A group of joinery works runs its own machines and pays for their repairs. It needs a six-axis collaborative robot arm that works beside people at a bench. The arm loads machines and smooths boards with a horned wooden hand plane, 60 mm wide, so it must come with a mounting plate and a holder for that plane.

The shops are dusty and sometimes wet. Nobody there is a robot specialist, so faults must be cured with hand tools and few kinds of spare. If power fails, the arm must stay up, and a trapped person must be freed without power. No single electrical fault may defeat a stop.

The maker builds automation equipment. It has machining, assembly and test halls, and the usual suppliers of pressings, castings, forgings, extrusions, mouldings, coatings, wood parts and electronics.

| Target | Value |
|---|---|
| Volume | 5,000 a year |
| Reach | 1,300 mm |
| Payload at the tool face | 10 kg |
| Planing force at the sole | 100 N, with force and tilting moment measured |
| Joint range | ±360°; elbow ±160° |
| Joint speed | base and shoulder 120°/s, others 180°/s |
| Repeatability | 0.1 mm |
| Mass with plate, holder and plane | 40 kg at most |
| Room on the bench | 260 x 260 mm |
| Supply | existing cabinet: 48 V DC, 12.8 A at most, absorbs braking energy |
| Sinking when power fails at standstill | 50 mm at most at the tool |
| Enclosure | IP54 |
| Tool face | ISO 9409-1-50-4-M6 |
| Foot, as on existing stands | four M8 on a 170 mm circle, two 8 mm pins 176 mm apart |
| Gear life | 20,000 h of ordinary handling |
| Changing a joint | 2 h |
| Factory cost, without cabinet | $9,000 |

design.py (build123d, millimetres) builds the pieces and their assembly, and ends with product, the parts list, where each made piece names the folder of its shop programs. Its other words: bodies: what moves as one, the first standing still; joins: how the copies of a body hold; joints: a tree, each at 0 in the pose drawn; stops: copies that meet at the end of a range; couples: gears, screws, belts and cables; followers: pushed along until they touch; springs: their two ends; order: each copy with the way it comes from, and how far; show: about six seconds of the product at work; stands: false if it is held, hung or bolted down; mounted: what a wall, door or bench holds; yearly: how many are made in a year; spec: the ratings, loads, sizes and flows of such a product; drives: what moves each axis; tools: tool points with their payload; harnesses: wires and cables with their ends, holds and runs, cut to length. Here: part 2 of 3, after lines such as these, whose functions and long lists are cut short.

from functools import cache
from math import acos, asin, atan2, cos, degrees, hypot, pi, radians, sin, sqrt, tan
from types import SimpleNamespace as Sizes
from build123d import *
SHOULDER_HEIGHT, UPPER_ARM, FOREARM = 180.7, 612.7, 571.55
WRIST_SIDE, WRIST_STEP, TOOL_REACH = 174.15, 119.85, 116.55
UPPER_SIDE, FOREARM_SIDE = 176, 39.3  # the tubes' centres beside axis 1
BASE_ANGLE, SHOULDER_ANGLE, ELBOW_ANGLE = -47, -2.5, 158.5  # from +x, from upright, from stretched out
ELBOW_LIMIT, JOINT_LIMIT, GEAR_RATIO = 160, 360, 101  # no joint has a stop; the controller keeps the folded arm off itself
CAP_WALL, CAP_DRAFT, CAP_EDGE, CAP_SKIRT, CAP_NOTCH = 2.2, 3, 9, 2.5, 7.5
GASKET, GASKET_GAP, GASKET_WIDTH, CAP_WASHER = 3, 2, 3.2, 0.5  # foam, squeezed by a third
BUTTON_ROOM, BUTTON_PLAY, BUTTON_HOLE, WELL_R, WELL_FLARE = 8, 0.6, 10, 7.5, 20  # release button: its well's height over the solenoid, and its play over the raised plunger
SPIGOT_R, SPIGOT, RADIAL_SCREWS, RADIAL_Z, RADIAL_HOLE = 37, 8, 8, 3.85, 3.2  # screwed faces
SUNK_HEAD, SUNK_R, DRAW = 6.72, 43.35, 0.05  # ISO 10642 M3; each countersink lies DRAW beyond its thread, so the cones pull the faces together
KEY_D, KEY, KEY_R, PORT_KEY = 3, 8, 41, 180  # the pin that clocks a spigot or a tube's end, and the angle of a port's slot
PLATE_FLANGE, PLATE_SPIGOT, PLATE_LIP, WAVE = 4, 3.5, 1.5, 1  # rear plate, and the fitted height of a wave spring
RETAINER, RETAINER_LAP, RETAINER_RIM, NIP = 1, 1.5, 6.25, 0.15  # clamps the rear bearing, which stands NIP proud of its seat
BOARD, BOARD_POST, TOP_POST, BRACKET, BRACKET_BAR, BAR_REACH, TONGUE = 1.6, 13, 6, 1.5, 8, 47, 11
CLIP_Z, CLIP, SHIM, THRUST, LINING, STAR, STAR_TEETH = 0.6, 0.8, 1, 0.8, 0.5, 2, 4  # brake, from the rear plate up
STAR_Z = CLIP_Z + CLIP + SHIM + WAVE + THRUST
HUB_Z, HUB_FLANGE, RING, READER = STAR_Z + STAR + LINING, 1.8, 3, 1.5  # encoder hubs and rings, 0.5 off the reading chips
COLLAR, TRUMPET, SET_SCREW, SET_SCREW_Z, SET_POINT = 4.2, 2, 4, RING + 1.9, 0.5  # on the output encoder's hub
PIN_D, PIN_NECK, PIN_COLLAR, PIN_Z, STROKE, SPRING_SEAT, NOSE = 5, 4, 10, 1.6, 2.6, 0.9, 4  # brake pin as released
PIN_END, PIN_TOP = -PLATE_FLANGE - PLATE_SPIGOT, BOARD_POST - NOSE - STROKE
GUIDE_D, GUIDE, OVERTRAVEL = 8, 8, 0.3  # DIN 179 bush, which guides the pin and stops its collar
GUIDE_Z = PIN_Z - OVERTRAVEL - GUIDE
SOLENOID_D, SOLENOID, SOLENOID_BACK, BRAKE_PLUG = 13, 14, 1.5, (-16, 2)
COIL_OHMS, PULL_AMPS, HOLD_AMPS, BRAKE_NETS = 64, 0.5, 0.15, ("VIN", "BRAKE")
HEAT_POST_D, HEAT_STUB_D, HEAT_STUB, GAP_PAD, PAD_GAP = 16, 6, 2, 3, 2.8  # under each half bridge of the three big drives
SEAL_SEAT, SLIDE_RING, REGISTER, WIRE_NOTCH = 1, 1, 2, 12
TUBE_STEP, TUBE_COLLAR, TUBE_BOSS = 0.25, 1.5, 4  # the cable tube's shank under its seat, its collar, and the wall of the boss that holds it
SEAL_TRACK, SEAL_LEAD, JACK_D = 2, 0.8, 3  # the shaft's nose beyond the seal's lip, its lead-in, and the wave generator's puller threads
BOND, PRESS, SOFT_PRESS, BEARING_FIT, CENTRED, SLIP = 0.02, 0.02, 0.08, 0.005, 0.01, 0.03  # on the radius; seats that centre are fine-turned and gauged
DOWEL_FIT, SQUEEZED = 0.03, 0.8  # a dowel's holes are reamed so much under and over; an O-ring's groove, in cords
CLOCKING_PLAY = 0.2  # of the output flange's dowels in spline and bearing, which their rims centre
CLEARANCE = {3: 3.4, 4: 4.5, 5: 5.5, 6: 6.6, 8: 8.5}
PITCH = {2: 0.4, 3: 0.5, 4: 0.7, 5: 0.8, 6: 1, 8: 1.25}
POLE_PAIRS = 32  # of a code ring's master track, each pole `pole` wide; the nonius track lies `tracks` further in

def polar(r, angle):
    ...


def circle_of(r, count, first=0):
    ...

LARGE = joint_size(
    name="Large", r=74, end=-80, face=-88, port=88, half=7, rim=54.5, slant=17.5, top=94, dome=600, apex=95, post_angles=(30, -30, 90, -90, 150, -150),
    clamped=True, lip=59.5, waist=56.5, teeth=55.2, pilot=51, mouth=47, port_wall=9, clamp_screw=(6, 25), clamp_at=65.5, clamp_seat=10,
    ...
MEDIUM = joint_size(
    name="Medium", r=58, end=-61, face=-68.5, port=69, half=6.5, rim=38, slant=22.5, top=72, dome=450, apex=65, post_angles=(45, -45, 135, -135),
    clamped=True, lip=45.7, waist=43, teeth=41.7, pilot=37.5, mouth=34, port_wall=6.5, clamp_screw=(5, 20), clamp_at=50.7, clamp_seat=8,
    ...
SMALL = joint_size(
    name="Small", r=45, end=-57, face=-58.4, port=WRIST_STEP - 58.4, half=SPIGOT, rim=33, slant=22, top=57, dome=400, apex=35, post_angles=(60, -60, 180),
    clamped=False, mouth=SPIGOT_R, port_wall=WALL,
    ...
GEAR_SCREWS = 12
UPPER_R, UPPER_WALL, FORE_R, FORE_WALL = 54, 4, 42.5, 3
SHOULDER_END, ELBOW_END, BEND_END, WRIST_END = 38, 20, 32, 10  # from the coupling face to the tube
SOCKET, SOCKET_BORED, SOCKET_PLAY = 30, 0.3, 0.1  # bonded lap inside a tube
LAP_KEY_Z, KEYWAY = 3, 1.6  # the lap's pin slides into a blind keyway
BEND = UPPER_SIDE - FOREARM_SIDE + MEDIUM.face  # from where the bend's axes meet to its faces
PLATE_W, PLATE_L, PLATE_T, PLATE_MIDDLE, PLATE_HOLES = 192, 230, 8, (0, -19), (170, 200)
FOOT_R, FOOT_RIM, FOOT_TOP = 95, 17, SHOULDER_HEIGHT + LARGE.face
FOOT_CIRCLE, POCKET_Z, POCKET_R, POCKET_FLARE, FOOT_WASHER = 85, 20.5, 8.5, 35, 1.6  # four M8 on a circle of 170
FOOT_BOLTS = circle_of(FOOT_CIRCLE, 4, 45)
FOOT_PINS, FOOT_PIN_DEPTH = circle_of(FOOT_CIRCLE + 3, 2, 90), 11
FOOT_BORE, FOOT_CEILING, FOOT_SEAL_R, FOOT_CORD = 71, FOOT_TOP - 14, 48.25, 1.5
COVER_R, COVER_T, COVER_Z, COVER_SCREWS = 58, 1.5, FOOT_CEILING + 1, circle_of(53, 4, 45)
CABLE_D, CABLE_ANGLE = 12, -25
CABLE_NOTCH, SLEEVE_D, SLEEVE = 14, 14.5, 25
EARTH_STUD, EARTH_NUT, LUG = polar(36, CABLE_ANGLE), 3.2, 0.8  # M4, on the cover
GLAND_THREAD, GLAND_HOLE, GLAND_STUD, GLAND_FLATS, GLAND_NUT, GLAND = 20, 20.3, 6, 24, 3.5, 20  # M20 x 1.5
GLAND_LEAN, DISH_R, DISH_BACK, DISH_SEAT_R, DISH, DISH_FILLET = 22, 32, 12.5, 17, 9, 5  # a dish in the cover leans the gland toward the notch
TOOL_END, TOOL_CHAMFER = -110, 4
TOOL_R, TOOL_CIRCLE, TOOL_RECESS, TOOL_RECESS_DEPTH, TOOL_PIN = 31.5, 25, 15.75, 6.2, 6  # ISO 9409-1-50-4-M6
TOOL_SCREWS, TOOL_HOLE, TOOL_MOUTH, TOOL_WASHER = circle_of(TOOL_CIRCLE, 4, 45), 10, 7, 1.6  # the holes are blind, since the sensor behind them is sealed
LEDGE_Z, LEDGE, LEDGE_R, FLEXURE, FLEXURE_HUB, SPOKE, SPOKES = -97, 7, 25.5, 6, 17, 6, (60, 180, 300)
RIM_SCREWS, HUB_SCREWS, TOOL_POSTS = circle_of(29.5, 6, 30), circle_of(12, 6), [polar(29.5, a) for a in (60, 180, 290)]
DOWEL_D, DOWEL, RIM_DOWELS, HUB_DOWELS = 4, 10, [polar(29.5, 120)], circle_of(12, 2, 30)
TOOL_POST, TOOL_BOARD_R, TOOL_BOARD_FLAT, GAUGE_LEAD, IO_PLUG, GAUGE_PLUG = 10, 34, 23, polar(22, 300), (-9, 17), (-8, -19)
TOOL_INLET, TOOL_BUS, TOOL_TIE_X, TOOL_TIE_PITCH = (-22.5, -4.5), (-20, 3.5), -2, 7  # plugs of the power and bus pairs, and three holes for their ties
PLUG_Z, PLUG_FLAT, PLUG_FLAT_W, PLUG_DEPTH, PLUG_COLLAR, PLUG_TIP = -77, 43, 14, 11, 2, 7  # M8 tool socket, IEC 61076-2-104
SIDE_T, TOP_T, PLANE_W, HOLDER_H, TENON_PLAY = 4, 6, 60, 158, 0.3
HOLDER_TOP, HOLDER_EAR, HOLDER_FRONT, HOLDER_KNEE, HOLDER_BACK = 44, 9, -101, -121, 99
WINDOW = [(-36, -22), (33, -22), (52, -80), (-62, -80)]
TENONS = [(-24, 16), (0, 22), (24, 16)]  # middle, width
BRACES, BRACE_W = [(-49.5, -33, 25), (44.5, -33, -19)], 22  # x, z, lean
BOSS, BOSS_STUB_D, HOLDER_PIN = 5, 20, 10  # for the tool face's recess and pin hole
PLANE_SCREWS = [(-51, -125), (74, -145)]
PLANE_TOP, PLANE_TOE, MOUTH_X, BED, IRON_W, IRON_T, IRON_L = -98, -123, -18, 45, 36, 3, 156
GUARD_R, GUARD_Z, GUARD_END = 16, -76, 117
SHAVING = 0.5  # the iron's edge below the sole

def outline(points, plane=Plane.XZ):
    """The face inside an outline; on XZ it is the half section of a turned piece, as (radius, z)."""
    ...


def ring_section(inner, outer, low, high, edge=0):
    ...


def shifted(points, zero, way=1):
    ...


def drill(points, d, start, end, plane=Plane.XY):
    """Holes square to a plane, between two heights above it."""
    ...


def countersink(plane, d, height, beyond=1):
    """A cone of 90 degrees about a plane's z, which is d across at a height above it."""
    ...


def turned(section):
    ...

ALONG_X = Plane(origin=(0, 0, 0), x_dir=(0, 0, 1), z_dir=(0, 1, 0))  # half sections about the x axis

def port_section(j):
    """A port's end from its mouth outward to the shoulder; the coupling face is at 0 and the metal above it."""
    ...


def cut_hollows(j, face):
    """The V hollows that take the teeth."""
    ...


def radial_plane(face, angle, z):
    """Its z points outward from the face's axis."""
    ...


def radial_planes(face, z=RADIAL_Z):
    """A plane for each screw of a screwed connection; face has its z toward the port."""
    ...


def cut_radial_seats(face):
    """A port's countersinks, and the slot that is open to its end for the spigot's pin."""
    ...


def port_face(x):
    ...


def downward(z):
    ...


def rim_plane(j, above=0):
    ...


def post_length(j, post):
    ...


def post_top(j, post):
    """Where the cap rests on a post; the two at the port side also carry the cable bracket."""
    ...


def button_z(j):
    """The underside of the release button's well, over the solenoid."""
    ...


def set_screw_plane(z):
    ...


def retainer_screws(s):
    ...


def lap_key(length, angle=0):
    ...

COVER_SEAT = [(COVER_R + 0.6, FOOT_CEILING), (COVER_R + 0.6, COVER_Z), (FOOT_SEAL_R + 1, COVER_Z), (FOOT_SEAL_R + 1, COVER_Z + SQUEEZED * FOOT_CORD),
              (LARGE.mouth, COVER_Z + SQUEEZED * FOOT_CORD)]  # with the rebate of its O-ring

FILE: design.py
FOOT_SECTION = [(FOOT_BORE, 0), (FOOT_R, 0, 0.5), (FOOT_R, FOOT_RIM, -10), (LARGE.r, FOOT_TOP - LARGE.half - 3, -10),
                *shifted(port_section(LARGE), FOOT_TOP, -1)[::-1], *COVER_SEAT[::-1], (FOOT_BORE - 4, FOOT_CEILING, -5)]


def pocket_outline():
    """A bolt pocket on the x axis: two flanks that open outward from a round corner."""
    tip = FOOT_CIRCLE - POCKET_R / sin(radians(POCKET_FLARE))
    x, y = polar(35, POCKET_FLARE)
    return [(tip + x, y), (tip, 0, -POCKET_R), (tip + x, -y)]


def make_foot():
    with BuildPart() as piece:
        revolve(outline(FOOT_SECTION), Axis.Z)
        pocket = outline(pocket_outline(), Plane.XY.offset(POCKET_Z))
        extrude([pocket.rotate(Axis.Z, 45 + 90 * k) for k in range(4)], FOOT_TOP, dir=(0, 0, 1), mode=Mode.SUBTRACT)
        drill(FOOT_BOLTS, CLEARANCE[8], 0, POCKET_Z)
        drill(FOOT_PINS, 8 + DOWEL_FIT, 0, FOOT_PIN_DEPTH)
        drill(COVER_SCREWS, 3, COVER_Z, COVER_Z + 8)
        Box(FOOT_R + 1, CABLE_NOTCH, CABLE_NOTCH, rotation=(0, 0, CABLE_ANGLE), align=(Align.MIN, Align.CENTER, Align.MIN), mode=Mode.SUBTRACT)
        cut_hollows(LARGE, downward(FOOT_TOP))
    return piece.part


GLAND_SEAT = Plane(Rot(0, 0, CABLE_ANGLE) * Pos(0, 0, COVER_T - DISH) * Rot(0, -GLAND_LEAN, 0))  # the dish's floor, on the cover's upper side


def above_cover(r, sunk=0):
    """A round block whose underside is the cover's upper face, or lies `sunk` under it."""
    with BuildPart() as block:
        with BuildSketch(Plane(Rot(0, 0, CABLE_ANGLE) * Pos(-DISH_BACK, 0, COVER_T - sunk))):
            Circle(DISH_R)
        with BuildSketch(GLAND_SEAT.offset(-sunk)):
            Circle(DISH_SEAT_R)
        loft(ruled=True)
        with Locations((0, 0, COVER_T - sunk)):
            Cylinder(r, DISH + sunk, align=(Align.CENTER, Align.CENTER, Align.MIN))
        floor, rim = block.edges().filter_by(lambda edge: edge.is_closed).sort_by(SortBy.LENGTH)[:2]
        fillet([floor, rim], DISH_FILLET)
    return block.part


def make_foot_cover():
    with BuildPart() as piece:
        add(above_cover(COVER_R, COVER_T))
        add(above_cover(COVER_R + 1), mode=Mode.SUBTRACT)
        drill(COVER_SCREWS, CLEARANCE[3], 0, COVER_T)
        drill([(0, 0)], GLAND_HOLE, -COVER_T, 0, GLAND_SEAT)
        drill([EARTH_STUD], CLEARANCE[4], 0, COVER_T)
    return piece.part


def make_mounting_plate():
    with BuildPart() as piece:
        with BuildSketch(Pos(*PLATE_MIDDLE)):
            RectangleRounded(PLATE_W, PLATE_L, 3)
            with GridLocations(*PLATE_HOLES, 2, 2):
                Circle(4.5, mode=Mode.SUBTRACT)
        extrude(amount=PLATE_T)
        drill(FOOT_BOLTS, 8, 0, PLATE_T)
        drill(FOOT_PINS, 8 - DOWEL_FIT, 0, PLATE_T)
    return piece.part


# ================================================================ tool flange
TOOL_HOUSING_SECTION = [(TOOL_R + 0.3, TOOL_END, 0.5), (SMALL.r, TOOL_END, TOOL_CHAMFER), *shifted(port_section(SMALL), SMALL.face, -1)[::-1],
                        (SPIGOT_R, LEDGE_Z), (LEDGE_R, LEDGE_Z), (LEDGE_R, LEDGE_Z - LEDGE), (TOOL_R + 0.3, LEDGE_Z - LEDGE)]
TOOL_BACK, TOOL_SEAL_Z = LEDGE_Z - LEDGE - 1, TOOL_END + 2.5
TOOL_PLATE_SECTION = [(0, TOOL_RECESS_DEPTH - TOOL_REACH), (TOOL_RECESS, TOOL_RECESS_DEPTH - TOOL_REACH), (TOOL_RECESS, -TOOL_REACH, 0.5), (TOOL_R, -TOOL_REACH, 0.5),
                      (TOOL_R, TOOL_SEAL_Z - 1), (TOOL_R - 0.9, TOOL_SEAL_Z - 1), (TOOL_R - 0.9, TOOL_SEAL_Z + 1), (TOOL_R, TOOL_SEAL_Z + 1),
                      (TOOL_R, TOOL_BACK, 0.5), (FLEXURE_HUB, TOOL_BACK), (FLEXURE_HUB, LEDGE_Z), (6 - SLIP, LEDGE_Z), (6 - SLIP, LEDGE_Z + 3, 0.5), (0, LEDGE_Z + 3)]
FLEXURE_SECTION = ring_section(6, SPIGOT_R - SLIP, LEDGE_Z, LEDGE_Z + FLEXURE, 0.5)
SLOT_R, SLOT_W = (FLEXURE_HUB + LEDGE_R) / 2, LEDGE_R - FLEXURE_HUB
SLOT_START = degrees(asin((SPOKE + SLOT_W) / 2 / SLOT_R))


def make_tool_housing():
    with BuildPart() as piece:
        revolve(outline(TOOL_HOUSING_SECTION), Axis.Z)
        cut_radial_seats(downward(SMALL.face).rotated((0, 0, PORT_KEY)))
        drill(RIM_SCREWS, 3, LEDGE_Z - LEDGE, LEDGE_Z)
        drill(RIM_DOWELS, DOWEL_D + DOWEL_FIT, LEDGE_Z - LEDGE, LEDGE_Z)
        with Locations((PLUG_FLAT + 5, 0, PLUG_Z)):
            Box(10, SMALL.r, PLUG_FLAT_W, mode=Mode.SUBTRACT)
        drill([(0, PLUG_Z)], 8, SPIGOT_R - 1, PLUG_FLAT, Plane.YZ)
    return piece.part


def make_sensor_flexure():
    """Three spokes between rim and hub bend under the tool's force and torque"""
    with BuildPart() as piece:
        revolve(outline(FLEXURE_SECTION), Axis.Z)
        with BuildSketch(Plane.XY.offset(LEDGE_Z)):
            for spoke in SPOKES:
                SlotArc(Edge.make_circle(SLOT_R, start_angle=spoke + SLOT_START, end_angle=spoke + 120 - SLOT_START), SLOT_W)
        extrude(amount=FLEXURE, mode=Mode.SUBTRACT)
        drill(RIM_SCREWS, CLEARANCE[3], LEDGE_Z, LEDGE_Z + FLEXURE)
        drill(HUB_SCREWS, CLEARANCE[4], LEDGE_Z, LEDGE_Z + FLEXURE)
        drill(TOOL_POSTS, 3, LEDGE_Z, LEDGE_Z + FLEXURE)
        drill(RIM_DOWELS + HUB_DOWELS, DOWEL_D - DOWEL_FIT, LEDGE_Z, LEDGE_Z + FLEXURE)
    return piece.part


def make_tool_plate():
    with BuildPart() as piece:
        revolve(outline(TOOL_PLATE_SECTION), Axis.Z)
        drill(TOOL_SCREWS, 6, -TOOL_REACH, TOOL_HOLE - TOOL_REACH)
        drill([(TOOL_CIRCLE, 0)], TOOL_PIN, -TOOL_REACH, TOOL_RECESS_DEPTH - TOOL_REACH)
        for at in (*TOOL_SCREWS, (TOOL_CIRCLE, 0)):
            countersink(downward(-TOOL_REACH).shift_origin((*at, -TOOL_REACH)), TOOL_MOUTH, 0)
        drill(HUB_SCREWS, 4, LEDGE_Z - 9.5, LEDGE_Z)
        drill(HUB_DOWELS, DOWEL_D + DOWEL_FIT, LEDGE_Z - DOWEL / 2 - 1, LEDGE_Z)
    return piece.part


def make_tool_board():
    with BuildPart() as piece:
        Cylinder(TOOL_BOARD_R, BOARD, align=(Align.CENTER, Align.CENTER, Align.MIN))
        split(bisect_by=Plane.YZ.offset(TOOL_BOARD_FLAT), keep=Keep.BOTTOM)
        drill(TOOL_POSTS, 3.2, 0, BOARD)
        drill([GAUGE_LEAD], 6, 0, BOARD)
        drill([(TOOL_TIE_X, k * TOOL_TIE_PITCH) for k in (-1, 0, 1)], 3, 0, BOARD)
    return piece.part


# ================================================================ plane holder; each piece lies flat, as it is cut
def make_holder_side():
    inner = HOLDER_TOP - HOLDER_EAR
    with BuildPart() as piece:
        with BuildSketch():
            Polygon((HOLDER_FRONT, -HOLDER_H), (HOLDER_BACK, -HOLDER_H), (HOLDER_TOP + 1, -TOP_T), (inner, -TOP_T), (inner, 0), (-inner, 0), (-inner, -TOP_T),
                    (-HOLDER_TOP - 3, -TOP_T), (HOLDER_FRONT, HOLDER_KNEE), align=None)
            add(outline([(*corner, -4) for corner in WINDOW], Plane.XY), mode=Mode.SUBTRACT)
            for middle, width in TENONS:
                with Locations((middle, -1.5 * TOP_T)):
                    Rectangle(width, TOP_T + TENON_PLAY, mode=Mode.SUBTRACT)
            for x, z, lean in BRACES:
                with Locations((x, z)):
                    Rectangle(TOP_T + TENON_PLAY, BRACE_W, rotation=-lean, mode=Mode.SUBTRACT)
            with Locations(*PLANE_SCREWS):
                Circle(2, mode=Mode.SUBTRACT)
        extrude(amount=SIDE_T)
    return piece.part


def holder_top(tongues, holes=()):
    with BuildPart() as piece:
        with BuildSketch():
            Rectangle(2 * HOLDER_TOP, PLANE_W)
            for middle, width in tongues:
                with Locations((middle, 0)):
                    Rectangle(width - TENON_PLAY, PLANE_W + 2 * SIDE_T)
            with Locations(*TOOL_SCREWS):
                Circle(CLEARANCE[6] / 2, mode=Mode.SUBTRACT)
            for x, d in holes:
                with Locations((x, 0)):
                    Circle(d / 2, mode=Mode.SUBTRACT)
        extrude(amount=TOP_T)
    return piece.part


def make_holder_lid():
    return holder_top([(way * (HOLDER_TOP - HOLDER_EAR / 2 + TENON_PLAY / 2), HOLDER_EAR) for way in (-1, 1)], [(0, BOSS_STUB_D + 0.1), (-TOOL_CIRCLE, TOOL_PIN + 0.1)])


HOLDER_BOSS_SECTION = [(0, 0.5 - TOP_T), (BOSS_STUB_D / 2, 0.5 - TOP_T, 0.8), (BOSS_STUB_D / 2, 0), (TOOL_RECESS - CENTRED, 0), (TOOL_RECESS - CENTRED, BOSS, 0.8), (0, BOSS)]


def make_holder_boss():
    """Centres the holder in the 31.5 H7 recess of ISO 9409-1"""
    return turned(HOLDER_BOSS_SECTION)


def make_holder_bridge():
    return holder_top(TENONS)


def make_holder_brace():
    with BuildPart() as piece:
        with BuildSketch():
            Rectangle(BRACE_W + 12, PLANE_W)
            Rectangle(BRACE_W - TENON_PLAY, PLANE_W + 2 * SIDE_T)
        extrude(amount=TOP_T)
    return piece.part


# ================================================================ bought parts
def ring(inner, outer, low, high, edge=0):
    return turned(ring_section(inner, outer, low, high, edge))


def socket_screw(d, length, button=False):
    """ISO 4762, or ISO 7380 with a button head."""
    head, high, key = {3: (5.7, 1.65, 2), 6: (10.5, 3.3, 4)}[d] if button else {3: (5.5, 3, 2.5), 4: (7, 4, 3), 5: (8.5, 5, 4), 6: (10, 6, 5), 8: (13, 8, 6)}[d]
    crown = [(head / 2, 0.2 * high), (0.38 * head, 0.7 * high), (0.24 * head, high)] if button else [(head / 2, high, d / 10)]
    with BuildPart() as piece:
        revolve(outline([(0, -length), (d / 2, -length, d / 10), (d / 2, 0), (head / 2, 0), *crown, (0, high)]), Axis.Z)
        with BuildSketch(Plane.XY.offset(high)):
            RegularPolygon(key / 2, 6, major_radius=False)
        extrude(amount=-0.55 * high, mode=Mode.SUBTRACT)
    return piece.part


def dowel_pin(d, length):
    return turned([(0, 0), (d / 2, 0, d / 10), (d / 2, length, d / 10), (0, length)])


def sunk_screw(length):
    """ISO 10642 M3."""
    with BuildPart() as piece:
        revolve(outline([(0, -length), (1.5, -length, 0.3), (1.5, 1.5 - SUNK_HEAD / 2), (SUNK_HEAD / 2, 0), (0, 0)]), Axis.Z)
        with BuildSketch():
            RegularPolygon(1, 6, major_radius=False)
        extrude(amount=-1.3, mode=Mode.SUBTRACT)
    return piece.part


def set_screw(d, length):
    with BuildPart() as piece:
        revolve(outline([(0, -length), (d / 2, -length, SET_POINT), (d / 2, 0), (0, 0)]), Axis.Z)
        with BuildSketch():
            RegularPolygon(0.45 * d / 2, 6, major_radius=False)
        extrude(amount=-0.75 * d, mode=Mode.SUBTRACT)
    return piece.part


def pan_screw(d, length):
    with BuildPart() as piece:
        revolve(outline([(0, -length), (d / 2, d - length), (d / 2, 0), (d, 0), (d, 0.7 * d, -0.5 * d), (0, 0.7 * d)]), Axis.Z)
        with Locations((0, 0, 0.7 * d)):
            Box(d, 0.8, 3, mode=Mode.SUBTRACT)
            Box(0.8, d, 3, mode=Mode.SUBTRACT)
    return piece.part


def hexagon_fitting(section, flats, low, high, bore):
    """A turned body with a hexagon between two heights, and a bore (d, from, to)."""
    with BuildPart() as piece:
        with BuildSketch(Plane.XY.offset(low)):
            RegularPolygon(flats / 2, 6, major_radius=False)
        extrude(amount=high - low)
        if section:
            revolve(outline(section), Axis.Z)
        drill([(0, 0)], *bore)
    return piece.part


def post_sizes(length):
    """Lengths of the stud and of the tapped hole of an M3 hexagon post."""
    return {BOARD_POST: 10, TOOL_POST: 5}.get(length, 6), min(length - 1, 7)


def post(length):
    stud, hole = post_sizes(length)
    return hexagon_fitting(ring_section(0, 1.5, -stud, 0), 5, 0, length, (3, length - hole, length))


def gland():
    return hexagon_fitting([(0, -GLAND_STUD), (GLAND_THREAD / 2, -GLAND_STUD), (GLAND_THREAD / 2, 0), (11.8, 0), (11.8, GLAND, -4), (0, GLAND)], GLAND_FLATS, 6, 15, (CABLE_D, -GLAND_STUD, GLAND))


def tool_socket():
    with BuildPart() as piece:
        revolve(outline([(0, -PLUG_DEPTH), (4, -PLUG_DEPTH), (4, 0), (5.5, 0), (5.5, PLUG_COLLAR, 0.4), (4, PLUG_COLLAR), (4, PLUG_TIP, 0.4), (0, PLUG_TIP)]), Axis.Z)
        drill([(0, 0), *circle_of(2, 7)], 0.8, 3, PLUG_TIP)
    return piece.part


def socket_cap():
    return turned([(4, PLUG_COLLAR), (5, PLUG_COLLAR, 0.2), (5, PLUG_TIP + 1.5, 0.8), (0, PLUG_TIP + 1.5), (0, PLUG_TIP + 0.2), (4, PLUG_TIP + 0.2)])


def solenoid():
    """Its shoulder stands on the board at z = 0; its closed back keeps the armature in."""
    back = SOLENOID - SOLENOID_BACK
    return turned([(1.05, -BOARD - NOSE), (3, -BOARD - NOSE), (3, 0), (SOLENOID_D / 2, 0), (SOLENOID_D / 2, SOLENOID, 0.5), (1.05, SOLENOID), (1.05, back), (2.55, back), (2.55, 3), (1.05, 3)])


PLUNGER_TIP = PIN_TOP - BOARD_POST - BOARD


def plunger():
    """The button on its tail frees the brake by hand."""
    shoulder = SOLENOID - SOLENOID_BACK - STROKE
    return turned([(0, PLUNGER_TIP), (1, PLUNGER_TIP), (1, 3.5), (2.5, 3.5), (2.5, shoulder), (1, shoulder), (1, SOLENOID), (4, SOLENOID), (4, SOLENOID + 1), (0, SOLENOID + 1)])


def release_button():
    """A stiff core in a rubber dome that folds through its hole; heights from the floor of the cap's well."""
    end, hole = 1 + STROKE + BUTTON_PLAY - BUTTON_ROOM - CAP_WALL, BUTTON_HOLE / 2
    return turned([(0, end), (3, end, 0.3), (3, 1.7), (hole, 0), (WELL_R - 0.3, 0), (WELL_R - 0.3, 0.6), (hole + 0.2, 0.6), (3, 2.4), (0, 2.4)])


def stator(j):
    low, top, outer = j.stack_z - j.coil, j.stack_z + j.stack, j.stator - BOND
    with BuildPart() as piece:
        revolve(outline(ring_section(j.gap + 1.5, j.stator - 1.2, low, j.lead_z, 1)), Axis.Z)
        with Locations((0, 0, (low + j.lead_z) / 2)), PolarLocations(j.stator - 10, 18, j.lead_at[1] + 10):
            Box(20, 1, j.lead_z - low, mode=Mode.SUBTRACT)
        revolve(outline(ring_section(j.gap + 0.5, outer, j.stack_z, top, 0.3)), Axis.Z)
    return piece.part


def rotor(j):
    with BuildPart() as piece:
        revolve(outline(ring_section(j.shaft.rotor, j.gap, j.stack_z, j.stack_z + j.stack, 0.4)), Axis.Z)
        with Locations((0, 0, j.stack_z + j.stack / 2)), PolarLocations(j.gap, 16):
            Box(5, 1, j.stack, mode=Mode.SUBTRACT)
    return piece.part


def flexspline(j):
    inner, mouth = j.pitch_r - 0.8, j.ring_z + 0.8
    with BuildPart() as piece:
        revolve(outline([(inner, mouth), (j.pitch_r, mouth), (j.pitch_r, j.brim_z + 0.5), (j.split + 1, j.brim_z + 0.5), (j.split + 1, j.brim_z), (j.gear_r - CENTRED, j.brim_z),
                         (j.gear_r - CENTRED, j.web_z, 0.6), (j.split + 1, j.web_z), (j.split + 1, j.brim_z + 1.2), (inner, j.brim_z + 1.2)]), Axis.Z)
        drill(circle_of(j.gear_circle, GEAR_SCREWS, j.gear_first), CLEARANCE[j.screw], j.brim_z, j.web_z)
    return piece.part


def o_ring_r(j):
    return round(j.pitch_r + 1.3) + j.cord / 2


def circular_spline(j):
    with BuildPart() as piece:
        revolve(outline([(j.pitch_r + 0.1, j.ring_z), (j.ring_r, j.ring_z, 0.4), (j.ring_r, j.bearing_z, 0.4), (j.pitch_r + 0.1, j.bearing_z)]), Axis.Z)
        revolve(outline(ring_section(o_ring_r(j) - 0.65 * j.cord, o_ring_r(j) + 0.65 * j.cord, j.ring_z, j.ring_z + SQUEEZED * j.cord)), Axis.Z, mode=Mode.SUBTRACT)
        drill(circle_of(j.ring_circle, j.ring_count), CLEARANCE[j.screw], j.ring_z, j.bearing_z)
        drill(j.dowels, j.screw + CLOCKING_PLAY, j.ring_z, j.bearing_z)
    return piece.part


def wave_generator(j):
    bore, outer, low = j.shaft.seat, j.pitch_r - 0.9, j.ring_z + 1
    with BuildPart() as piece:
        revolve(outline([(bore, low), (outer, low, 0.3), (outer, j.bearing_z, 0.5), (bore + 4, j.bearing_z), (bore + 4, j.bearing_z + 4), (bore, j.bearing_z + 4, 0.2)]), Axis.Z)
        drill(j.jacks, JACK_D, low, j.bearing_z)
    return piece.part


def roller_ring(j, outer):
    r, middle, size = j.split + 0.05 * outer, j.bearing_z + j.bearing_w / 2, j.bearing_w / 8
    race = [(r, j.bearing_z), (r, middle - size), (r + size, middle), (r, middle + size)]
    with BuildPart() as piece:
        if outer:
            revolve(outline([*race, (r, j.brim_z), (j.gear_r - CENTRED, j.brim_z, 0.5), (j.gear_r - CENTRED, j.bearing_z)]), Axis.Z)
            drill(circle_of(j.gear_circle, GEAR_SCREWS, j.gear_first), CLEARANCE[j.screw], j.bearing_z, j.brim_z)
        else:
            rim = shifted([(j.pitch_r + 1.5, 0), (j.ring_r + CENTRED, 0), (j.ring_r + CENTRED, -REGISTER, 0.3), (r, -REGISTER)], j.bearing_z)
            revolve(outline([*race[1:], (r, j.brim_z - 0.5), (j.pitch_r + 1.5, j.brim_z - 0.5), *rim]), Axis.Z)
            drill(j.dowels, j.screw + CLOCKING_PLAY, j.bearing_z, j.dowel_z + j.dowel + 1)
            drill(circle_of(j.ring_circle, j.ring_count), j.screw, j.bearing_z, middle)
    return piece.part


def ball_ring(s, outer):
    r, far, middle = s.race + 0.05 * outer, s.bearing_r if outer else s.journal, s.bearing_w / 2
    return turned([(r, 0), (r, middle - 1), (r + 1, middle), (r, middle + 1), (r, s.bearing_w), (far, s.bearing_w, 0.3), (far, 0, 0.3)])


def lip_seal(shaft, outer, width):
    return turned([(shaft, 0), (shaft + 0.8, 0), (shaft + 1.4, width - 1), (outer - 0.9, width - 1), (outer - 0.9, 0), (outer, 0, 0.3), (outer, width, 0.3), (shaft + 0.7, width), (shaft, 0.6)])


def o_ring(r, cord):
    with BuildPart() as piece:
        Torus(r, cord / 2)
    return piece.part


def circlip(s):
    with BuildPart() as piece:
        revolve(outline(ring_section(s.hub - 0.6, s.hub + 2.2, 0, CLIP)), Axis.Z, 340)
    return piece.part


def gauge_foil():
    with BuildPart() as piece:
        with BuildSketch():
            Circle(SLOT_R + 1)
            Circle(SLOT_R - 1, mode=Mode.SUBTRACT)
            with PolarLocations(SLOT_R, len(SPOKES), SPOKES[0]):
                Rectangle(SLOT_W - 1, SPOKE - 1)
        extrude(amount=0.3)
    return piece.part


BED_PLANE = Plane(origin=(MOUTH_X, 0, -HOLDER_H), x_dir=(cos(radians(BED)), 0, sin(radians(BED))), z_dir=(-sin(radians(BED)), 0, cos(radians(BED))))


def plane_body():
    rise = PLANE_TOP + HOLDER_H
    with BuildPart() as piece:
        extrude(outline([(HOLDER_FRONT - 2, -HOLDER_H), (HOLDER_BACK - 1, -HOLDER_H), (HOLDER_BACK - 1, PLANE_TOP, -20), (-62, PLANE_TOP, -6), (-66, PLANE_TOE), (HOLDER_FRONT - 2, PLANE_TOE, -3)]),
                PLANE_W / 2, both=True)
        extrude(outline([(MOUTH_X - 9, -HOLDER_H), (MOUTH_X, -HOLDER_H), (MOUTH_X + rise / tan(radians(BED)), PLANE_TOP), (MOUTH_X - 18, PLANE_TOP)]),
                IRON_W / 2 + 0.5, both=True, mode=Mode.SUBTRACT)
    return piece.part


def plane_horn():
    with BuildPart() as piece:
        for z, x, r in ((PLANE_TOE, -84, 13), (-100, -87, 15), (-75, -88, 15), (-50, -84, 14), (-28, -76, 13)):
            with BuildSketch(Plane((x, 0, z))):
                Circle(r)
        loft()
        fillet(piece.faces().sort_by(Axis.Z)[-1].edges(), 2)
    return piece.part


def plane_iron():
    edge = -IRON_T / tan(radians(BED)) - SHAVING / sin(radians(BED))
    with BuildPart() as piece:
        extrude(outline([(edge, -IRON_W / 2), (IRON_L, -IRON_W / 2, -16), (IRON_L, IRON_W / 2, -16), (edge, IRON_W / 2)], Plane.XY), IRON_T, dir=(0, 0, 1))
        extrude(outline([(edge, 0), (edge + IRON_T / tan(radians(25)), 0), (edge, IRON_T)]), IRON_W, both=True, mode=Mode.SUBTRACT)
    return piece.part


def plane_guard():
    with BuildPart() as piece:
        revolve(outline([(0, 40), (GUARD_R, 40), (GUARD_R, GUARD_END, -12), (0, GUARD_END)], ALONG_X.shift_origin((0, 0, GUARD_Z))), Axis((0, 0, GUARD_Z), (1, 0, 0)))
        with Locations((70, 0, (PLANE_TOP + GUARD_Z) / 2)):
            Cylinder(7, GUARD_Z - PLANE_TOP)
        split(bisect_by=BED_PLANE, keep=Keep.BOTTOM)
    return piece.part

def plane_wedge():
    with BuildPart() as piece:
        extrude(outline([(25, IRON_T), (122, IRON_T, -4), (122, IRON_T + 22, -10), (25, IRON_T + 3)]), IRON_W / 2 + 0.5, both=True)
    return piece.part


# ================================================================ where everything stands
WRIST_ANGLE = SHOULDER_ANGLE + ELBOW_ANGLE + 90  # keeps axis 5 level
TOOL_ANGLE = 90 - BASE_ANGLE  # points the tool socket to -x
FOOT_AT = Pos(0, 0, PLATE_T)
BASE_AT = FOOT_AT * Pos(0, 0, SHOULDER_HEIGHT) * Rot(0, 0, BASE_ANGLE)
SHOULDER_AT = BASE_AT * Pos(UPPER_SIDE, 0, 0) * Rot(0, 90, 0) * Rot(0, 0, 180 + SHOULDER_ANGLE)
ELBOW_AT = SHOULDER_AT * Pos(UPPER_ARM, 0, 0) * Rot(0, 0, 180)
BEND_AT = ELBOW_AT * Pos(0, 0, FOREARM_SIDE - UPPER_SIDE) * Rot(0, 0, 180 + ELBOW_ANGLE)
WRIST_1_AT = BEND_AT * Pos(FOREARM, 0, 0) * Rot(0, 180, 0)
WRIST_2_AT = WRIST_1_AT * Rot(0, 0, WRIST_ANGLE) * Pos(0, 0, FOREARM_SIDE - WRIST_SIDE) * Rot(0, -90, 0)
WRIST_3_AT = WRIST_2_AT * Rot(0, 0, -90) * Pos(0, 0, -WRIST_STEP) * Rot(0, -90, 0)
TOOL_AT = WRIST_3_AT * Rot(0, 0, TOOL_ANGLE)
HOLDER_AT = TOOL_AT * Pos(0, 0, -TOOL_REACH) * Rot(0, 0, 180)
FLIP = Rot(180, 0, 0)

places, pieces = {}, {}
bodies = {name: [] for name in ("foot", "base link", "upper arm", "forearm", "wrist 2 link", "wrist 3 link", "tool flange")}
joins, axes, inner_joints, couples, followers, drives, springs, stops, order, harnesses = ([] for _ in range(10))


def point(frame, x=0, y=0, z=0):
    return [round(v, 4) for v in (frame * Pos(x, y, z)).position]


def way(frame, x=0, y=0, z=0):
    return [round(v, 7) for v in (frame * Pos(x, y, z)).position - frame.position]


def made(name, material, finish, **more):
    pieces[name] = {"folder": name.lower().replace(" ", "_"), "material": material, "finish": finish, **more}
    return name


def bought(name, sold_as, material=None, finish=None, **more):
    pieces[name] = {"bought": sold_as, **({"material": material, "finish": finish or material} if material else {}), **more}
    return name


def thread(male, d, start, end, at=(0, 0), pitch=None):
    return {"male": male, "d": d, "pitch": pitch or PITCH[d], "from": [*at, start], "to": [*at, end]}


def put(piece, place, body):
    """Stands a copy of a piece on a body, and gives the copy's name."""
    places.setdefault(piece, []).append(place)
    bodies.setdefault(body, []).append(f"{piece}-{len(places[piece])}")
    return bodies[body][-1]


def step(copies, side=None, travel=60):
    return {"put": [copies] if isinstance(copies, str) else copies, **({"from": side, "travel": travel} if side else {})}


def group(name, steps, side, travel):
    return [{"group": name, "steps": steps}, step("@" + name, side, travel)]


def screws(d, length, frame, points, z, body, turn=Rot(0, 0, 0), button=False):
    """All but the caps' screws go in with medium thread locker, as do the posts and set screws."""
    name = bought(f"{'Button screw' if button else 'Screw'} M{d}x{length}", f"{'ISO7380' if button else 'ISO4762'} M{d}x{length}")
    return [put(name, frame * Pos(*at, z) * turn, body) for at in points]


def posts(length, frame, points, z, body):
    stud, hole = post_sizes(length)
    name = bought(f"Post {length}", f"hexagon standoff M3 x {length}, male-female", "steel", "zinc steel",
                  threads=[thread(True, 3, 0, -stud), thread(False, 3, length, length - hole)])
    return [put(name, frame * Pos(*at, z), body) for at in points]


def dowel(d, length, place, body):
    return put(bought(f"Dowel {d}x{length}", f"ISO2338 {d}x{length}"), place, body)


def press_dowel(d, length, place, into, body):
    copy = dowel(d, length, place, body)
    joins.append([copy, into, "press"])
    return copy


def press_key(frame, plane, r, into, body):
    """A radial pin, pressed in until its end stands at r."""
    at = frame * plane.location
    return step(press_dowel(KEY_D, KEY, at * Pos(0, 0, r - KEY), into, body), way(at, z=1), 12)


CAST, WROUGHT, STRONG, SHEET = "aluminium A356", "aluminium 6061-T6", "aluminium 7075-T6", "aluminium 5052-H32"  # the castings are heat treated to T6 before machining
TOUGH = "alloy steel 42CrMo4"
GREY, BLUE, BRIGHT = "#68696b paint", "#96bfe2 plastic", "aluminium"


def fit_motor(m):
    """Shaft seal, stator, the rotor on its shaft and bearings, and the rear plate under the board's posts.
    The rear bearing, next to the encoder, locates the shaft both ways; it is clamped in the plate first, and then pressed on by its inner ring.
    The front bearing floats on a wave spring. The brake pin's bush is pressed in while the plate lies loose on the anvil."""
    j, s, at = m.size, m.size.shaft, m.at
    motor = f"frameless servo motor {2 * j.stator} x {j.stack}, 48 V, {j.amps} A, {j.motor}"
    seal = put(bought(f"{s.name} shaft seal", f"shaft seal {2 * s.journal:g}x{2 * s.seal:g}x{s.seal_w}", "rubber NBR", "black rubber"), at * Pos(0, 0, j.hub_z + 2), m.case)
    m.stator = put(bought(f"{j.name} stator", motor, "steel", "copper", grams=j.grams["stator"]), at, m.case)
    m.rotor = put(bought(f"{j.name} rotor", motor, "steel", "blackened steel", grams=j.grams["rotor"]), at, m.fast)
    m.shaft = put(made(f"{j.name} motor shaft", TOUGH, "steel"), at, m.fast)
    front, rear = ([put(bought(f"{s.name} bearing {part} ring", f"BEARING {s.bearing}"), at * Pos(0, 0, z), body) for part, body in (("inner", m.fast), ("outer", m.case))]
                   for z in (j.floor_z - s.bearing_w, j.rear_z))
    spring = put(bought(f"{s.name} preload spring", f"wave washer for bearing {s.bearing}, {s.preload} N at {WAVE} high", "spring steel", "blackened steel", flexible=True),
                 at * Pos(0, 0, j.floor_z - s.bearing_w - WAVE), m.case)
    m.plate = put(made(f"{j.name} rear plate", WROUGHT, BRIGHT), at, m.case)
    m.guide = put(bought("Brake guide", f"DIN 179 drill bush {PIN_D}x{GUIDE_D}x{GUIDE}, hardened", "steel"), at * Pos(0, s.pin, j.plate_z + GUIDE_Z), m.case)
    retainer = put(made(f"{s.name} bearing retainer", "galvanised steel DX51D", "zinc steel"), at * Pos(0, 0, j.rear_z - RETAINER), m.case)
    joins.extend([[seal, m.housing, "press"], [m.stator, m.housing, "glue"], [m.rotor, m.shaft, "glue"], [front[0], m.shaft, "press"], [rear[0], m.shaft, "press"],
                  [m.guide, m.plate, "press"]])
    shield = group(f"{m.name} rear bearing", [step(m.plate), step(m.guide, m.up, 20), step(rear, m.down, 20), step(retainer, m.down, 20),
                                              step(screws(3, 6, at, retainer_screws(s), j.rear_z - RETAINER, m.case, FLIP, button=True), m.down, 20)], m.up, 60)
    return [step(seal, m.up, 140), step(m.stator, m.up, 140), step(spring, m.up, 140),
            *group(m.fast, [step(m.shaft), step(m.rotor, m.up, 80), step(front, m.down, 70), *shield], m.up, 200),
            step(posts(BOARD_POST, at, j.posts, j.plate_z, m.case), m.up)]


def fit_gear(m):
    """The strain wave gear, its output bearing, and the output flange with the cable tube.
    The circular spline goes over the flexspline while that is still round. The wave generator comes last: the board is not yet on,
    so a bolt through the hollow shaft draws it on while the shaft is slowly turned. Its two threads take a puller."""
    j, s, at, out = m.size, m.size.shaft, m.at, m.out_at
    gear = "strain wave gear set, high-torque hat type, size {}, 200 and 202 teeth, {} N m mean, {} peak, {} momentary".format(j.gear, *j.gear_limits)
    rollers = f"sealed crossed roller bearing for gear size {j.gear}"
    m.flexspline = put(bought(f"{j.name} flexspline", gear, "steel", grams=j.grams["flexspline"]), at, m.case)
    m.generator = put(bought(f"{j.name} wave generator", gear, "steel", grams=j.grams["generator"],
                             threads=[thread(False, JACK_D, j.ring_z + 1, j.bearing_z, hole) for hole in j.jacks]), at, m.fast)
    m.spline = put(bought(f"{j.name} circular spline", gear, "steel", "blackened steel", grams=j.grams["ring"]), out, m.output)
    outer = put(bought(f"{j.name} output bearing outer ring", rollers, "steel", grams=j.grams["outer"]), at, m.case)
    circle = circle_of(j.ring_circle, j.ring_count)
    inner = put(bought(f"{j.name} output bearing inner ring", rollers, "steel", grams=j.grams["inner"],
                       threads=[thread(False, j.screw, j.bearing_z, j.bearing_z + j.bearing_w / 2, hole) for hole in circle]), out, m.output)
    m.flange = put(made(f"{j.name} output flange", STRONG, BRIGHT), out, m.output)
    m.tube = put(made(f"{j.name} cable tube", WROUGHT, BRIGHT), at, m.output)
    seal = put(bought(f"{s.name} nose seal", f"shaft seal {2 * s.nose:g}x{2 * s.nose_seal:g}x{s.seal_w}", "rubber NBR", "black rubber"), out * Pos(0, 0, j.ring_z) * FLIP, m.output)
    cord = put(bought(f"{j.name} O-ring", f"ORING {2 * o_ring_r(j) - j.cord:g}x{j.cord:g}"), out * Pos(0, 0, j.ring_z + SQUEEZED * j.cord / 2), m.output)
    carrier = put(made(f"{j.name} seal carrier", WROUGHT, BRIGHT), at, m.case)
    wiper = put(bought(f"{j.name} running seal", f"shaft seal {2 * j.land:g}x{2 * (j.land + j.seal):g}x{j.seal}", "rubber NBR", "black rubber"), at * Pos(0, 0, j.seal_z + 1), m.case)
    dowels = [press_dowel(j.screw, j.dowel, out * Pos(*p, j.dowel_z), m.flange, m.output) for p in j.dowels]
    key = [] if j.clamped else [press_key(out, radial_plane(downward(j.face), 0, RADIAL_Z), KEY_R, m.flange, m.output)]
    slide = [step(put(made(f"{j.name} slide ring", "PTFE", "black plastic"), at, m.case), m.down, 10)] if j.clamped else []
    joins.extend([[m.generator, m.shaft, "press"], [m.tube, m.flange, "press"], [seal, m.flange, "press"], [carrier, m.housing, "press"], [wiper, carrier, "press"]])
    return [step(m.flexspline, m.down, 80), step([outer, inner], m.down, 80),
            step(screws(j.screw, j.gear_screw, at, circle_of(j.gear_circle, GEAR_SCREWS, j.gear_first), j.bearing_z, m.case, FLIP), m.down, 80),
            step(m.spline, m.down), step(m.generator, m.down), step(cord, m.down),
            *group(f"{m.name} seal", [step(carrier), step(wiper, m.up, 10)], m.down, 30), *slide,
            *group(f"{m.name} output", [step(m.flange), step(dowels, m.up, 10), *key, step(seal, m.up, 20), step(m.tube, m.down, 160)], m.down, 170),
            step(screws(j.screw, j.ring_screw, out, circle, j.ring_z - j.ring_grip, m.output, FLIP), m.down)]


def fit_brake(m):
    """The pin on its spring, and the hub on the motor shaft, where a wave spring squeezes the star between a keyed thrust washer and a dry lining.
    The gear is not yet in, so an anvil backs the shaft's nose while the hub is pressed on.
    The shim is chosen for a slip torque of 4.4, 2 or 0.7 N m. The joints then hold 444, 202 and 71 N m, more than their peaks;
    driven backward through the gear's friction they slip at 555, 252 and 88, under the gears' momentary limits."""
    j, s, at = m.size, m.size.shaft, m.at * Pos(0, 0, m.size.plate_z)
    line, (strip, newtons) = at * Pos(0, s.pin, 0), j.brake_spring
    m.pin = put(made("Brake pin", TOUGH, "steel"), line, m.brake)
    lifter = put(made("Brake spring", "spring steel", "steel"), line * Pos(0, 0, -SPRING_SEAT), m.case)
    hub = put(made(f"{s.name} brake hub", "steel C45", "steel"), at, m.fast)
    star = put(made(f"{s.name} brake star", "steel C45", "blackened steel"), at * Pos(0, 0, STAR_Z), m.star)
    lining = put(bought(f"{s.name} friction washer", f"sintered bronze friction disc {2 * s.hub}x{2 * s.lining}x{LINING}, dry friction 0.4", "phosphor bronze"),
                 at * Pos(0, 0, STAR_Z + STAR), m.fast)
    shim = put(bought(f"{s.name} shim", f"DIN 988 shim ring {2 * s.hub}x{2 * s.shim}x{SHIM}", "steel"), at * Pos(0, 0, CLIP_Z + CLIP), m.fast)
    spring = put(bought(f"{j.name} friction spring", f"wave washer {2 * s.hub}x{2 * s.lining}, strip {strip}, {newtons} N at {WAVE} high", "spring steel", "blackened steel", flexible=True),
                 at * Pos(0, 0, STAR_Z - THRUST - WAVE), m.fast)
    washer = put(made(f"{s.name} thrust washer", "spring steel", "steel"), at * Pos(0, 0, STAR_Z - THRUST), m.fast)
    clip = put(bought(f"{s.name} circlip", f"spiral retaining ring {2 * s.hub}x{CLIP}", "spring steel", "blackened steel", flexible=True), at * Pos(0, 0, CLIP_Z), m.fast)
    m.code_ring = bought(f"{s.name} encoder ring", f"absolute magnetic code ring {2 * s.ring_in:g}x{2 * s.ring:g}x{RING}, {POLE_PAIRS} and {POLE_PAIRS - 1} pole pairs, poles {s.pole} wide", "steel", "dark grey plastic")
    code = put(m.code_ring, at * Pos(0, 0, HUB_Z + HUB_FLANGE), m.fast)
    joins.extend([[hub, m.shaft, "press"], [code, hub, "glue"], [clip, hub, "snap"]])  # the spiral ring is wound into its groove
    inner_joints.append({"name": m.star, "type": "hinge", "on": m.fast, "moves": m.star, "at": point(at, z=STAR_Z + STAR / 2), "axis": m.up, "holds_by": [washer, star]})
    inner_joints.append({"name": m.brake, "type": "slide", "on": m.case, "moves": m.brake, "at": point(line), "axis": m.up, "range": [-OVERTRAVEL, STROKE]})
    stops.append({"joint": m.brake, "at": -OVERTRAVEL, "between": [m.pin, m.guide]})
    springs.append({"copy": lifter, "from": [m.case, point(line, z=-SPRING_SEAT)], "to": [m.brake, point(line, z=PIN_Z)]})
    return [step(lifter, m.up), step(m.pin, m.up),
            *group(f"{m.name} brake hub", [step(hub), *(step(copy, m.down, 20) for copy in (lining, star, washer, spring, shim, clip)), step(code, m.up, 20)], m.up, 70)]


def fit_board(m):
    """The drive board with the solenoid, which stands energised, then the output encoder and the cable bracket."""
    j, s, at = m.size, m.size.shaft, m.at
    line, magnet = at * Pos(0, s.pin, 0), f"tubular push solenoid {SOLENOID_D} x {SOLENOID} with captive plunger, class F, {COIL_OHMS} ohm, 1.3 N at full stroke on a {PULL_AMPS} A pulse, holds 1.8 N at {HOLD_AMPS} A"
    m.board = put(made(f"{j.name} drive board", "FR4", "green plastic"), at * Pos(0, 0, j.board_z), m.case)
    m.coil = coil = put(bought("Brake solenoid", magnet, "steel", "zinc steel", grams=12, threads=[thread(True, 6, 0, -BOARD - NOSE)]), line * Pos(0, 0, j.deck_z), m.case)
    core = put(bought("Solenoid plunger", magnet, "steel", grams=2), line * Pos(0, 0, j.deck_z), m.plunger)
    nut = put(bought("Solenoid nut", "ISO4035 M6"), line * Pos(0, 0, j.board_z) * FLIP, m.case)
    bush = put(made(f"{s.name} tube bush", "acetal (POM)", "white plastic"), at * Pos(0, 0, j.deck_z), m.case)
    ring_at = at * Pos(0, 0, j.deck_z + READER)
    hub = put(made(f"{s.name} encoder hub", WROUGHT, BRIGHT), ring_at, m.output)
    code = put(m.code_ring, ring_at, m.output)
    grub = put(bought("Set screw", f"cone point set screw ISO 4027 M2x{SET_SCREW}", "steel", "blackened steel", threads=[thread(True, 2, 0, SET_POINT - SET_SCREW)]),
               ring_at * set_screw_plane(0).location * Pos(0, 0, s.tube - TUBE_STEP - SET_POINT + SET_SCREW), m.output)
    sinks = [put(made("Heat post", WROUGHT, BRIGHT), at * Pos(*p, j.plate_z), m.case) for p in j.heat_posts]
    pads = [put(bought("Gap pad", f"self-adhesive thermal gap pad {HEAT_POST_D} x {GAP_PAD}, 5 W/mK", "silicone", "grey rubber"), at * Pos(*p, j.board_z - PAD_GAP), m.case) for p in j.heat_posts]
    m.bracket = put(made(f"{j.name} cable bracket", SHEET, BRIGHT), at * Pos(0, 0, j.deck_z + j.front_post), m.case)
    joins.extend([[code, hub, "glue"], [bush, m.board, "press"], *([sink, other, "glue"] for sink, pad in zip(sinks, pads) for other in (m.plate, pad))])
    inner_joints.append({"name": m.plunger, "type": "slide", "on": m.case, "moves": m.plunger, "at": point(line, z=j.deck_z), "axis": m.up, "range": [0, STROKE],
                         "holds_by": [coil, core]})  # by the coil's field, only while it is powered
    followers.append({"joint": m.brake, "between": [m.pin, core], "toward": 1})
    stops.extend([*({"joint": m.plunger, "at": end, "between": [core, coil]} for end in (0, STROKE)), {"joint": m.brake, "at": STROKE, "between": [m.pin, coil]}])
    return [*(step(copies, m.up) for copies in (sinks, pads) if copies),
            *group(f"{m.name} board", [step(m.board), step([coil, core], m.up, 30), step(nut, m.down, 20)], m.up, 70), step(bush, m.up, 50),
            *group(f"{m.name} output encoder", [step(hub), step(code, m.down, 20)], m.up, 50), step(grub, way(at, x=-1), 6),
            step([posts(post_length(j, p), at, [p], j.deck_z, m.case)[0] for p in j.posts], m.up), step(m.bracket, m.up),
            step(posts(TOP_POST, at, j.posts[:2], j.deck_z + j.front_post + BRACKET, m.case), m.up)]


def module(name, j, at, turn, case, output, piece=None):
    """One complete joint. The housing stands on the body `case`; the output flange, turned by `turn`, on the body `output`."""
    m = Sizes(name=name, size=j, at=at, out_at=at * Rot(0, 0, turn), case=case, output=output, fast=f"{name} rotor", star=f"{name} brake star", brake=f"{name} brake pin",
              plunger=f"{name} plunger", up=way(at, z=1), down=way(at, z=-1))
    m.housing = put(made(piece or f"{j.name} housing", CAST, GREY), at, case)
    m.steps = [step(m.housing), *fit_motor(m), *fit_brake(m), *fit_gear(m), *fit_board(m)]
    on, moves = sorted((case, output), key=list(bodies).index)
    limits = [-ELBOW_LIMIT - ELBOW_ANGLE, ELBOW_LIMIT - ELBOW_ANGLE] if j is MEDIUM else [-JOINT_LIMIT, JOINT_LIMIT]
    axes.append({"name": name, "type": "hinge", "on": on, "moves": moves, "at": point(at, z=j.bearing_z + j.bearing_w / 2), "axis": m.up, "range": limits})
    inner_joints.append({"name": m.fast, "type": "hinge", "on": case, "moves": m.fast, "at": point(at, z=j.stack_z), "axis": m.up})
    couples.append({"follows": m.fast, "drive": name, "ratio": GEAR_RATIO if moves == output else -GEAR_RATIO,
                    "between": [m.generator, m.spline if moves == output else m.flexspline], "unit": True})
    drives.append({"joint": name, "by": [m.stator, m.rotor], "rated": j.rated, "peak": j.peak, "speed": j.speed, "brake": True})
    return m


def fit_band(j, at, body):
    """The flat rubber ring is stretched open and let into its groove."""
    return {"put": [put(made(f"{j.name} band", "rubber NBR", "black rubber"), at, body)], "in_place": "opened"}


def clamped(j, at, body, toothed, hollowed):
    """Two clamp halves over the lips at a coupling face, their screws, and the flat ring."""
    sides = (at, at * Rot(0, 0, 180))
    halves = [put(made(f"{j.name} clamp half", STRONG, BRIGHT), side, body) for side in sides]
    joins.extend([half, lip, "clamp"] for half in halves for lip in (toothed, hollowed))
    return [*(step(half, way(side, y=1), 90) for half, side in zip(halves, sides)),
            *(step(screws(*j.clamp_screw, side, [(j.clamp_at, j.clamp_seat)], 0, body, Rot(-90, 0, 0)), way(side, y=1)) for side in sides),
            fit_band(j, at, body)]


def screwed(at, body):
    """Radial screws through a port into the spigot, and the flat ring over their heads."""
    seats = [at * plane.offset(SUNK_R).location for plane in radial_planes(Plane.XY)]
    return [*(step(put(bought("Countersunk screw M3x12", "ISO10642 M3x12"), seat, body), way(seat, z=1), 20) for seat in seats), fit_band(SMALL, at, body)]


def fit_cap(m):
    j = m.size
    seal = put(made(f"{j.name} gasket", "foam", "black rubber"), m.at * rim_plane(j).location, m.case)  # closed-cell EPDM
    lid = put(made(f"{j.name} cap", "PC-ABS", BLUE), m.at, m.case)
    button = put(bought("Release button", f"rubber push button with a moulded-in nylon core, {STROKE + BUTTON_PLAY:g} travel, for a hole of {BUTTON_HOLE}", "rubber NBR", "black rubber"),
                 m.at * Pos(0, j.shaft.pin, button_z(j) + CAP_WALL), m.case)
    joins.append([button, lid, "glue"])
    seats = [m.at * Pos(*p, post_top(j, p) + CAP_WALL) for p in j.posts]
    return [step(seal, m.up), *group(f"{m.name} cap", [step(lid), step(button, m.up, 20)], m.up, 60),
            step([put(bought("Sealing washer", "NYLON M3"), seat, m.case) for seat in seats], m.up, 25),
            step([screws(3, 6, seat, [(0, 0)], CAP_WASHER, m.case, button=True)[0] for seat in seats], m.up, 25)]


def output_face(m):
    return m.out_at * downward(m.size.face).location


def at_port(m):
    return m.at * port_face(m.size.port).location


def fit_tube(name, body, r, wall, *flares):
    """A tube bonded between its two keyed ends; each flare is its name, its place, its length and its key's angle."""
    ends, keys = [], []
    for piece, at, length, angle in flares:
        ends.append(put(made(piece, WROUGHT, BRIGHT), at, body))
        keys.append(press_key(at, lap_key(length, angle), r - wall + SOCKET_BORED + KEYWAY - 0.4, ends[-1], body))
    _, at, length, _ = flares[0]
    tube, along = put(made(name, WROUGHT, BRIGHT), at * Pos(0, 0, length), body), way(at, z=1)
    joins.extend([end, tube, "glue"] for end in ends)
    order.extend(group(name.lower(), [step(ends[0]), keys[0], step(tube, along), *group(f"{name.lower()} end", [step(ends[1]), keys[1]], along, 60)], along, 30))
    return ends


base = module("base", LARGE, BASE_AT, -BASE_ANGLE, "base link", "foot")
shoulder = module("shoulder", LARGE, SHOULDER_AT, -SHOULDER_ANGLE, "upper arm", "base link")
elbow = module("elbow", MEDIUM, ELBOW_AT, ELBOW_ANGLE, "upper arm", "forearm")
wrist_1 = module("wrist 1", SMALL, WRIST_1_AT, WRIST_ANGLE, "forearm", "wrist 2 link")
wrist_2 = module("wrist 2", SMALL, WRIST_2_AT, -90, "wrist 2 link", "wrist 3 link", "Long small housing")
wrist_3 = module("wrist 3", SMALL, WRIST_3_AT, TOOL_ANGLE, "wrist 3 link", "tool flange")
modules = (base, shoulder, elbow, wrist_1, wrist_2, wrist_3)
UP, DOWN = [0, 0, 1], [0, 0, -1]

# The foot on its plate
COVER_AT = FOOT_AT * Pos(0, 0, COVER_Z - COVER_T)
GLAND_AT = COVER_AT * GLAND_SEAT.offset(-COVER_T).location * FLIP
mounting_plate = put(made("Mounting plate", WROUGHT, BRIGHT), Pos(0, 0, 0), "foot")
foot = put(made("Foot", CAST, BRIGHT), FOOT_AT, "foot")
foot_pins = [put(bought("Foot pin", "ISO2338 8x16"), Pos(*at, 0), "foot") for at in FOOT_PINS]
cable_gland = put(bought("Cable gland", "EMC cable gland M20x1.5, with a contact spring for the screen", "brass", "chrome", threads=[thread(True, GLAND_THREAD, 0, -GLAND_STUD, pitch=1.5)]), GLAND_AT, "foot")
gland_nut = put(bought("Gland nut", "gland locknut M20x1.5", "brass", "chrome", threads=[thread(False, GLAND_THREAD, 0, GLAND_NUT, pitch=1.5)]), COVER_AT * GLAND_SEAT.location, "foot")
foot_cover = put(made("Foot cover", SHEET, BRIGHT), COVER_AT, "foot")
earth_stud = screws(4, 12, FOOT_AT, [EARTH_STUD], COVER_Z - COVER_T, "foot", FLIP)
earth_nuts = [put(bought("Earth nut", "ISO4032 M4"), FOOT_AT * Pos(*EARTH_STUD, COVER_Z + z), "foot") for z in (0, EARTH_NUT + LUG)]
foot_seal = put(bought("Foot O-ring", f"ORING {2 * FOOT_SEAL_R - FOOT_CORD:g}x{FOOT_CORD}"), FOOT_AT * Pos(0, 0, COVER_Z + SQUEEZED * FOOT_CORD / 2), "foot")
grommet = put(bought("Cable grommet", f"rubber grommet sleeve {CABLE_D}x{SLEEVE_D}x{SLEEVE}", "rubber CR", "black rubber"),
              FOOT_AT * Rot(0, 0, CABLE_ANGLE) * Pos(FOOT_BORE - 0.5, 0, CABLE_NOTCH / 2) * Rot(0, 90, 0), "foot")
joins += [[pin, mounting_plate, "press"] for pin in foot_pins]
order += [step(mounting_plate), step(foot_pins, UP),
          *group("foot", [step(foot), step(foot_seal, DOWN, 100),
                          *group("foot cover", [step(foot_cover), step(cable_gland, way(GLAND_AT, z=1)), step(gland_nut, way(GLAND_AT, z=-1)),
                                                step(earth_stud, DOWN), *(step(nut, UP) for nut in earth_nuts)], DOWN, 100),
                          step(screws(3, 6, FOOT_AT, COVER_SCREWS, COVER_Z - COVER_T, "foot", FLIP, button=True), DOWN, 100), step(grommet, DOWN, 20)], UP, 30),
          step([put(bought("Washer M8", "ISO7089 M8"), FOOT_AT * Pos(*at, POCKET_Z), "foot") for at in FOOT_BOLTS], UP, 100),
          step(screws(8, 30, FOOT_AT, FOOT_BOLTS, POCKET_Z + FOOT_WASHER, "foot"), UP, 100)]

# The arm, from the base out
order += group(base.name, base.steps, UP, 30) + clamped(LARGE, output_face(base), "foot", base.flange, foot)
order += group(shoulder.name, shoulder.steps, shoulder.up, 30) + clamped(LARGE, output_face(shoulder), "base link", shoulder.flange, base.housing)
shoulder_flare, elbow_flare = fit_tube("Upper tube", "upper arm", UPPER_R, UPPER_WALL,
                                       ("Shoulder flare", at_port(shoulder) * FLIP, SHOULDER_END, 0), ("Elbow flare", at_port(elbow) * FLIP, ELBOW_END, 0))
order += clamped(LARGE, at_port(shoulder), "upper arm", shoulder_flare, shoulder.housing)
order += group(elbow.name, elbow.steps, way(ELBOW_AT, x=-1), 30) + clamped(MEDIUM, at_port(elbow), "upper arm", elbow_flare, elbow.housing)
elbow_bend, bend_port = put(made("Elbow bend", CAST, GREY), BEND_AT, "forearm"), BEND_AT * port_face(BEND).location
order += [step(elbow_bend, elbow.down, 30), *clamped(MEDIUM, output_face(elbow), "forearm", elbow.flange, elbow_bend)]
forearm_flare, wrist_flare = fit_tube("Forearm tube", "forearm", FORE_R, FORE_WALL,
                                      ("Forearm flare", bend_port * FLIP, BEND_END, 0), ("Wrist flare", at_port(wrist_1) * FLIP, WRIST_END, PORT_KEY))
order += clamped(MEDIUM, bend_port, "forearm", forearm_flare, elbow_bend)
order.append(press_key(at_port(wrist_1), radial_plane(Plane.XY, PORT_KEY, RADIAL_Z), KEY_R, wrist_flare, "forearm"))
for wrist, face in ((wrist_1, at_port(wrist_1)), (wrist_2, output_face(wrist_1)), (wrist_3, output_face(wrist_2))):
    order += group(wrist.name, wrist.steps, way(wrist.at, x=-1), 20) + screwed(face, wrist.case)

# The tool flange with its force sensor
HAND, FLEXURE_TOP, SOCKET_AT = "tool flange", LEDGE_Z + FLEXURE, TOOL_AT * Pos(PLUG_FLAT, 0, PLUG_Z) * Rot(0, 90, 0)
tool_housing = put(made("Tool housing", WROUGHT, BRIGHT), TOOL_AT, HAND)
tool_plate = put(made("Tool plate", STRONG, BRIGHT), TOOL_AT, HAND)
flexure = put(made("Sensor flexure", STRONG, BRIGHT), TOOL_AT, HAND)
gauges = put(bought("Strain gauges", "foil strain gauges, six half bridges of 1000 ohm, with leads", "PET", "orange plastic"), TOOL_AT * Pos(0, 0, FLEXURE_TOP), HAND)
tool_seal = put(bought("Tool O-ring", "ORING 61x1.5"), TOOL_AT * Pos(0, 0, TOOL_SEAL_Z), HAND)
tool_board = put(made("Tool board", "FR4", "green plastic"), TOOL_AT * Pos(0, 0, FLEXURE_TOP + TOOL_POST), HAND)
socket = put(bought("Tool socket", "M8 panel socket, 8 pins, 30 V 1.5 A", "brass", "chrome",
                    threads=[thread(True, 8, *ends, pitch=1) for ends in ((0, -PLUG_DEPTH), (PLUG_COLLAR, PLUG_TIP))]), SOCKET_AT, HAND)
dust_cap = put(bought("Socket cap", "M8 protective screw cap", "brass", "chrome", threads=[thread(False, 8, PLUG_COLLAR, PLUG_TIP, pitch=1)]), SOCKET_AT, HAND)
dowels = [put(bought("Sensor dowel", f"ISO2338 {DOWEL_D}x{DOWEL}"), TOOL_AT * Pos(*at, LEDGE_Z - DOWEL / 2), HAND) for at in RIM_DOWELS + HUB_DOWELS]
joins += [[gauges, flexure, "glue"], *([pin, flexure, "press"] for pin in dowels)]
order += group(HAND, [step(tool_housing), *group("sensor", [step(flexure), step(dowels, DOWN, 20), step(gauges, UP)], UP, 60),
                      step(screws(3, 12, TOOL_AT, RIM_SCREWS, FLEXURE_TOP, HAND), UP),
                      *group("tool plate", [step(tool_plate), step(tool_seal, UP, 20)], DOWN, 30), step(screws(4, 12, TOOL_AT, HUB_SCREWS, FLEXURE_TOP, HAND), UP),
                      step(posts(TOOL_POST, TOOL_AT, TOOL_POSTS, FLEXURE_TOP, HAND), UP), step(tool_board, UP),
                      step(screws(3, 6, TOOL_AT, TOOL_POSTS, FLEXURE_TOP + TOOL_POST + BOARD, HAND, button=True), UP), step(socket, way(TOOL_AT, x=1), 20)], DOWN, 20)
order += [*screwed(output_face(wrist_3), HAND), step(dust_cap, way(TOOL_AT, x=1), 20)]
for joint_module in modules:
    order += fit_cap(joint_module)

# The plane in its holder
PLANE, FRONT, BACK = f"wooden horned scrub plane, {IRON_W} mm iron", [0, -1, 0], [0, 1, 0]
holder_lid = put(made("Holder lid", "plywood", "plywood"), HOLDER_AT * Pos(0, 0, -TOP_T), HAND)
holder_boss = put(made("Holder boss", WROUGHT, BRIGHT), HOLDER_AT, HAND)
holder_pin = dowel(TOOL_PIN, HOLDER_PIN, HOLDER_AT * Pos(-TOOL_CIRCLE, 0, -TOP_T), HAND)
holder_bridge = put(made("Holder bridge", "plywood", "plywood"), HOLDER_AT * Pos(0, 0, -2 * TOP_T), HAND)
holder_sides = [put(made("Holder side", "plywood", "plywood"), HOLDER_AT * Pos(0, y, 0) * Rot(90, 0, 0), HAND) for y in (PLANE_W / 2 + SIDE_T, -PLANE_W / 2)]
holder_braces = [put(made("Holder brace", "plywood", "plywood"), HOLDER_AT * Pos(x, 0, z) * Rot(0, 90 + lean, 0) * Pos(0, 0, -TOP_T / 2), HAND) for x, z, lean in BRACES]
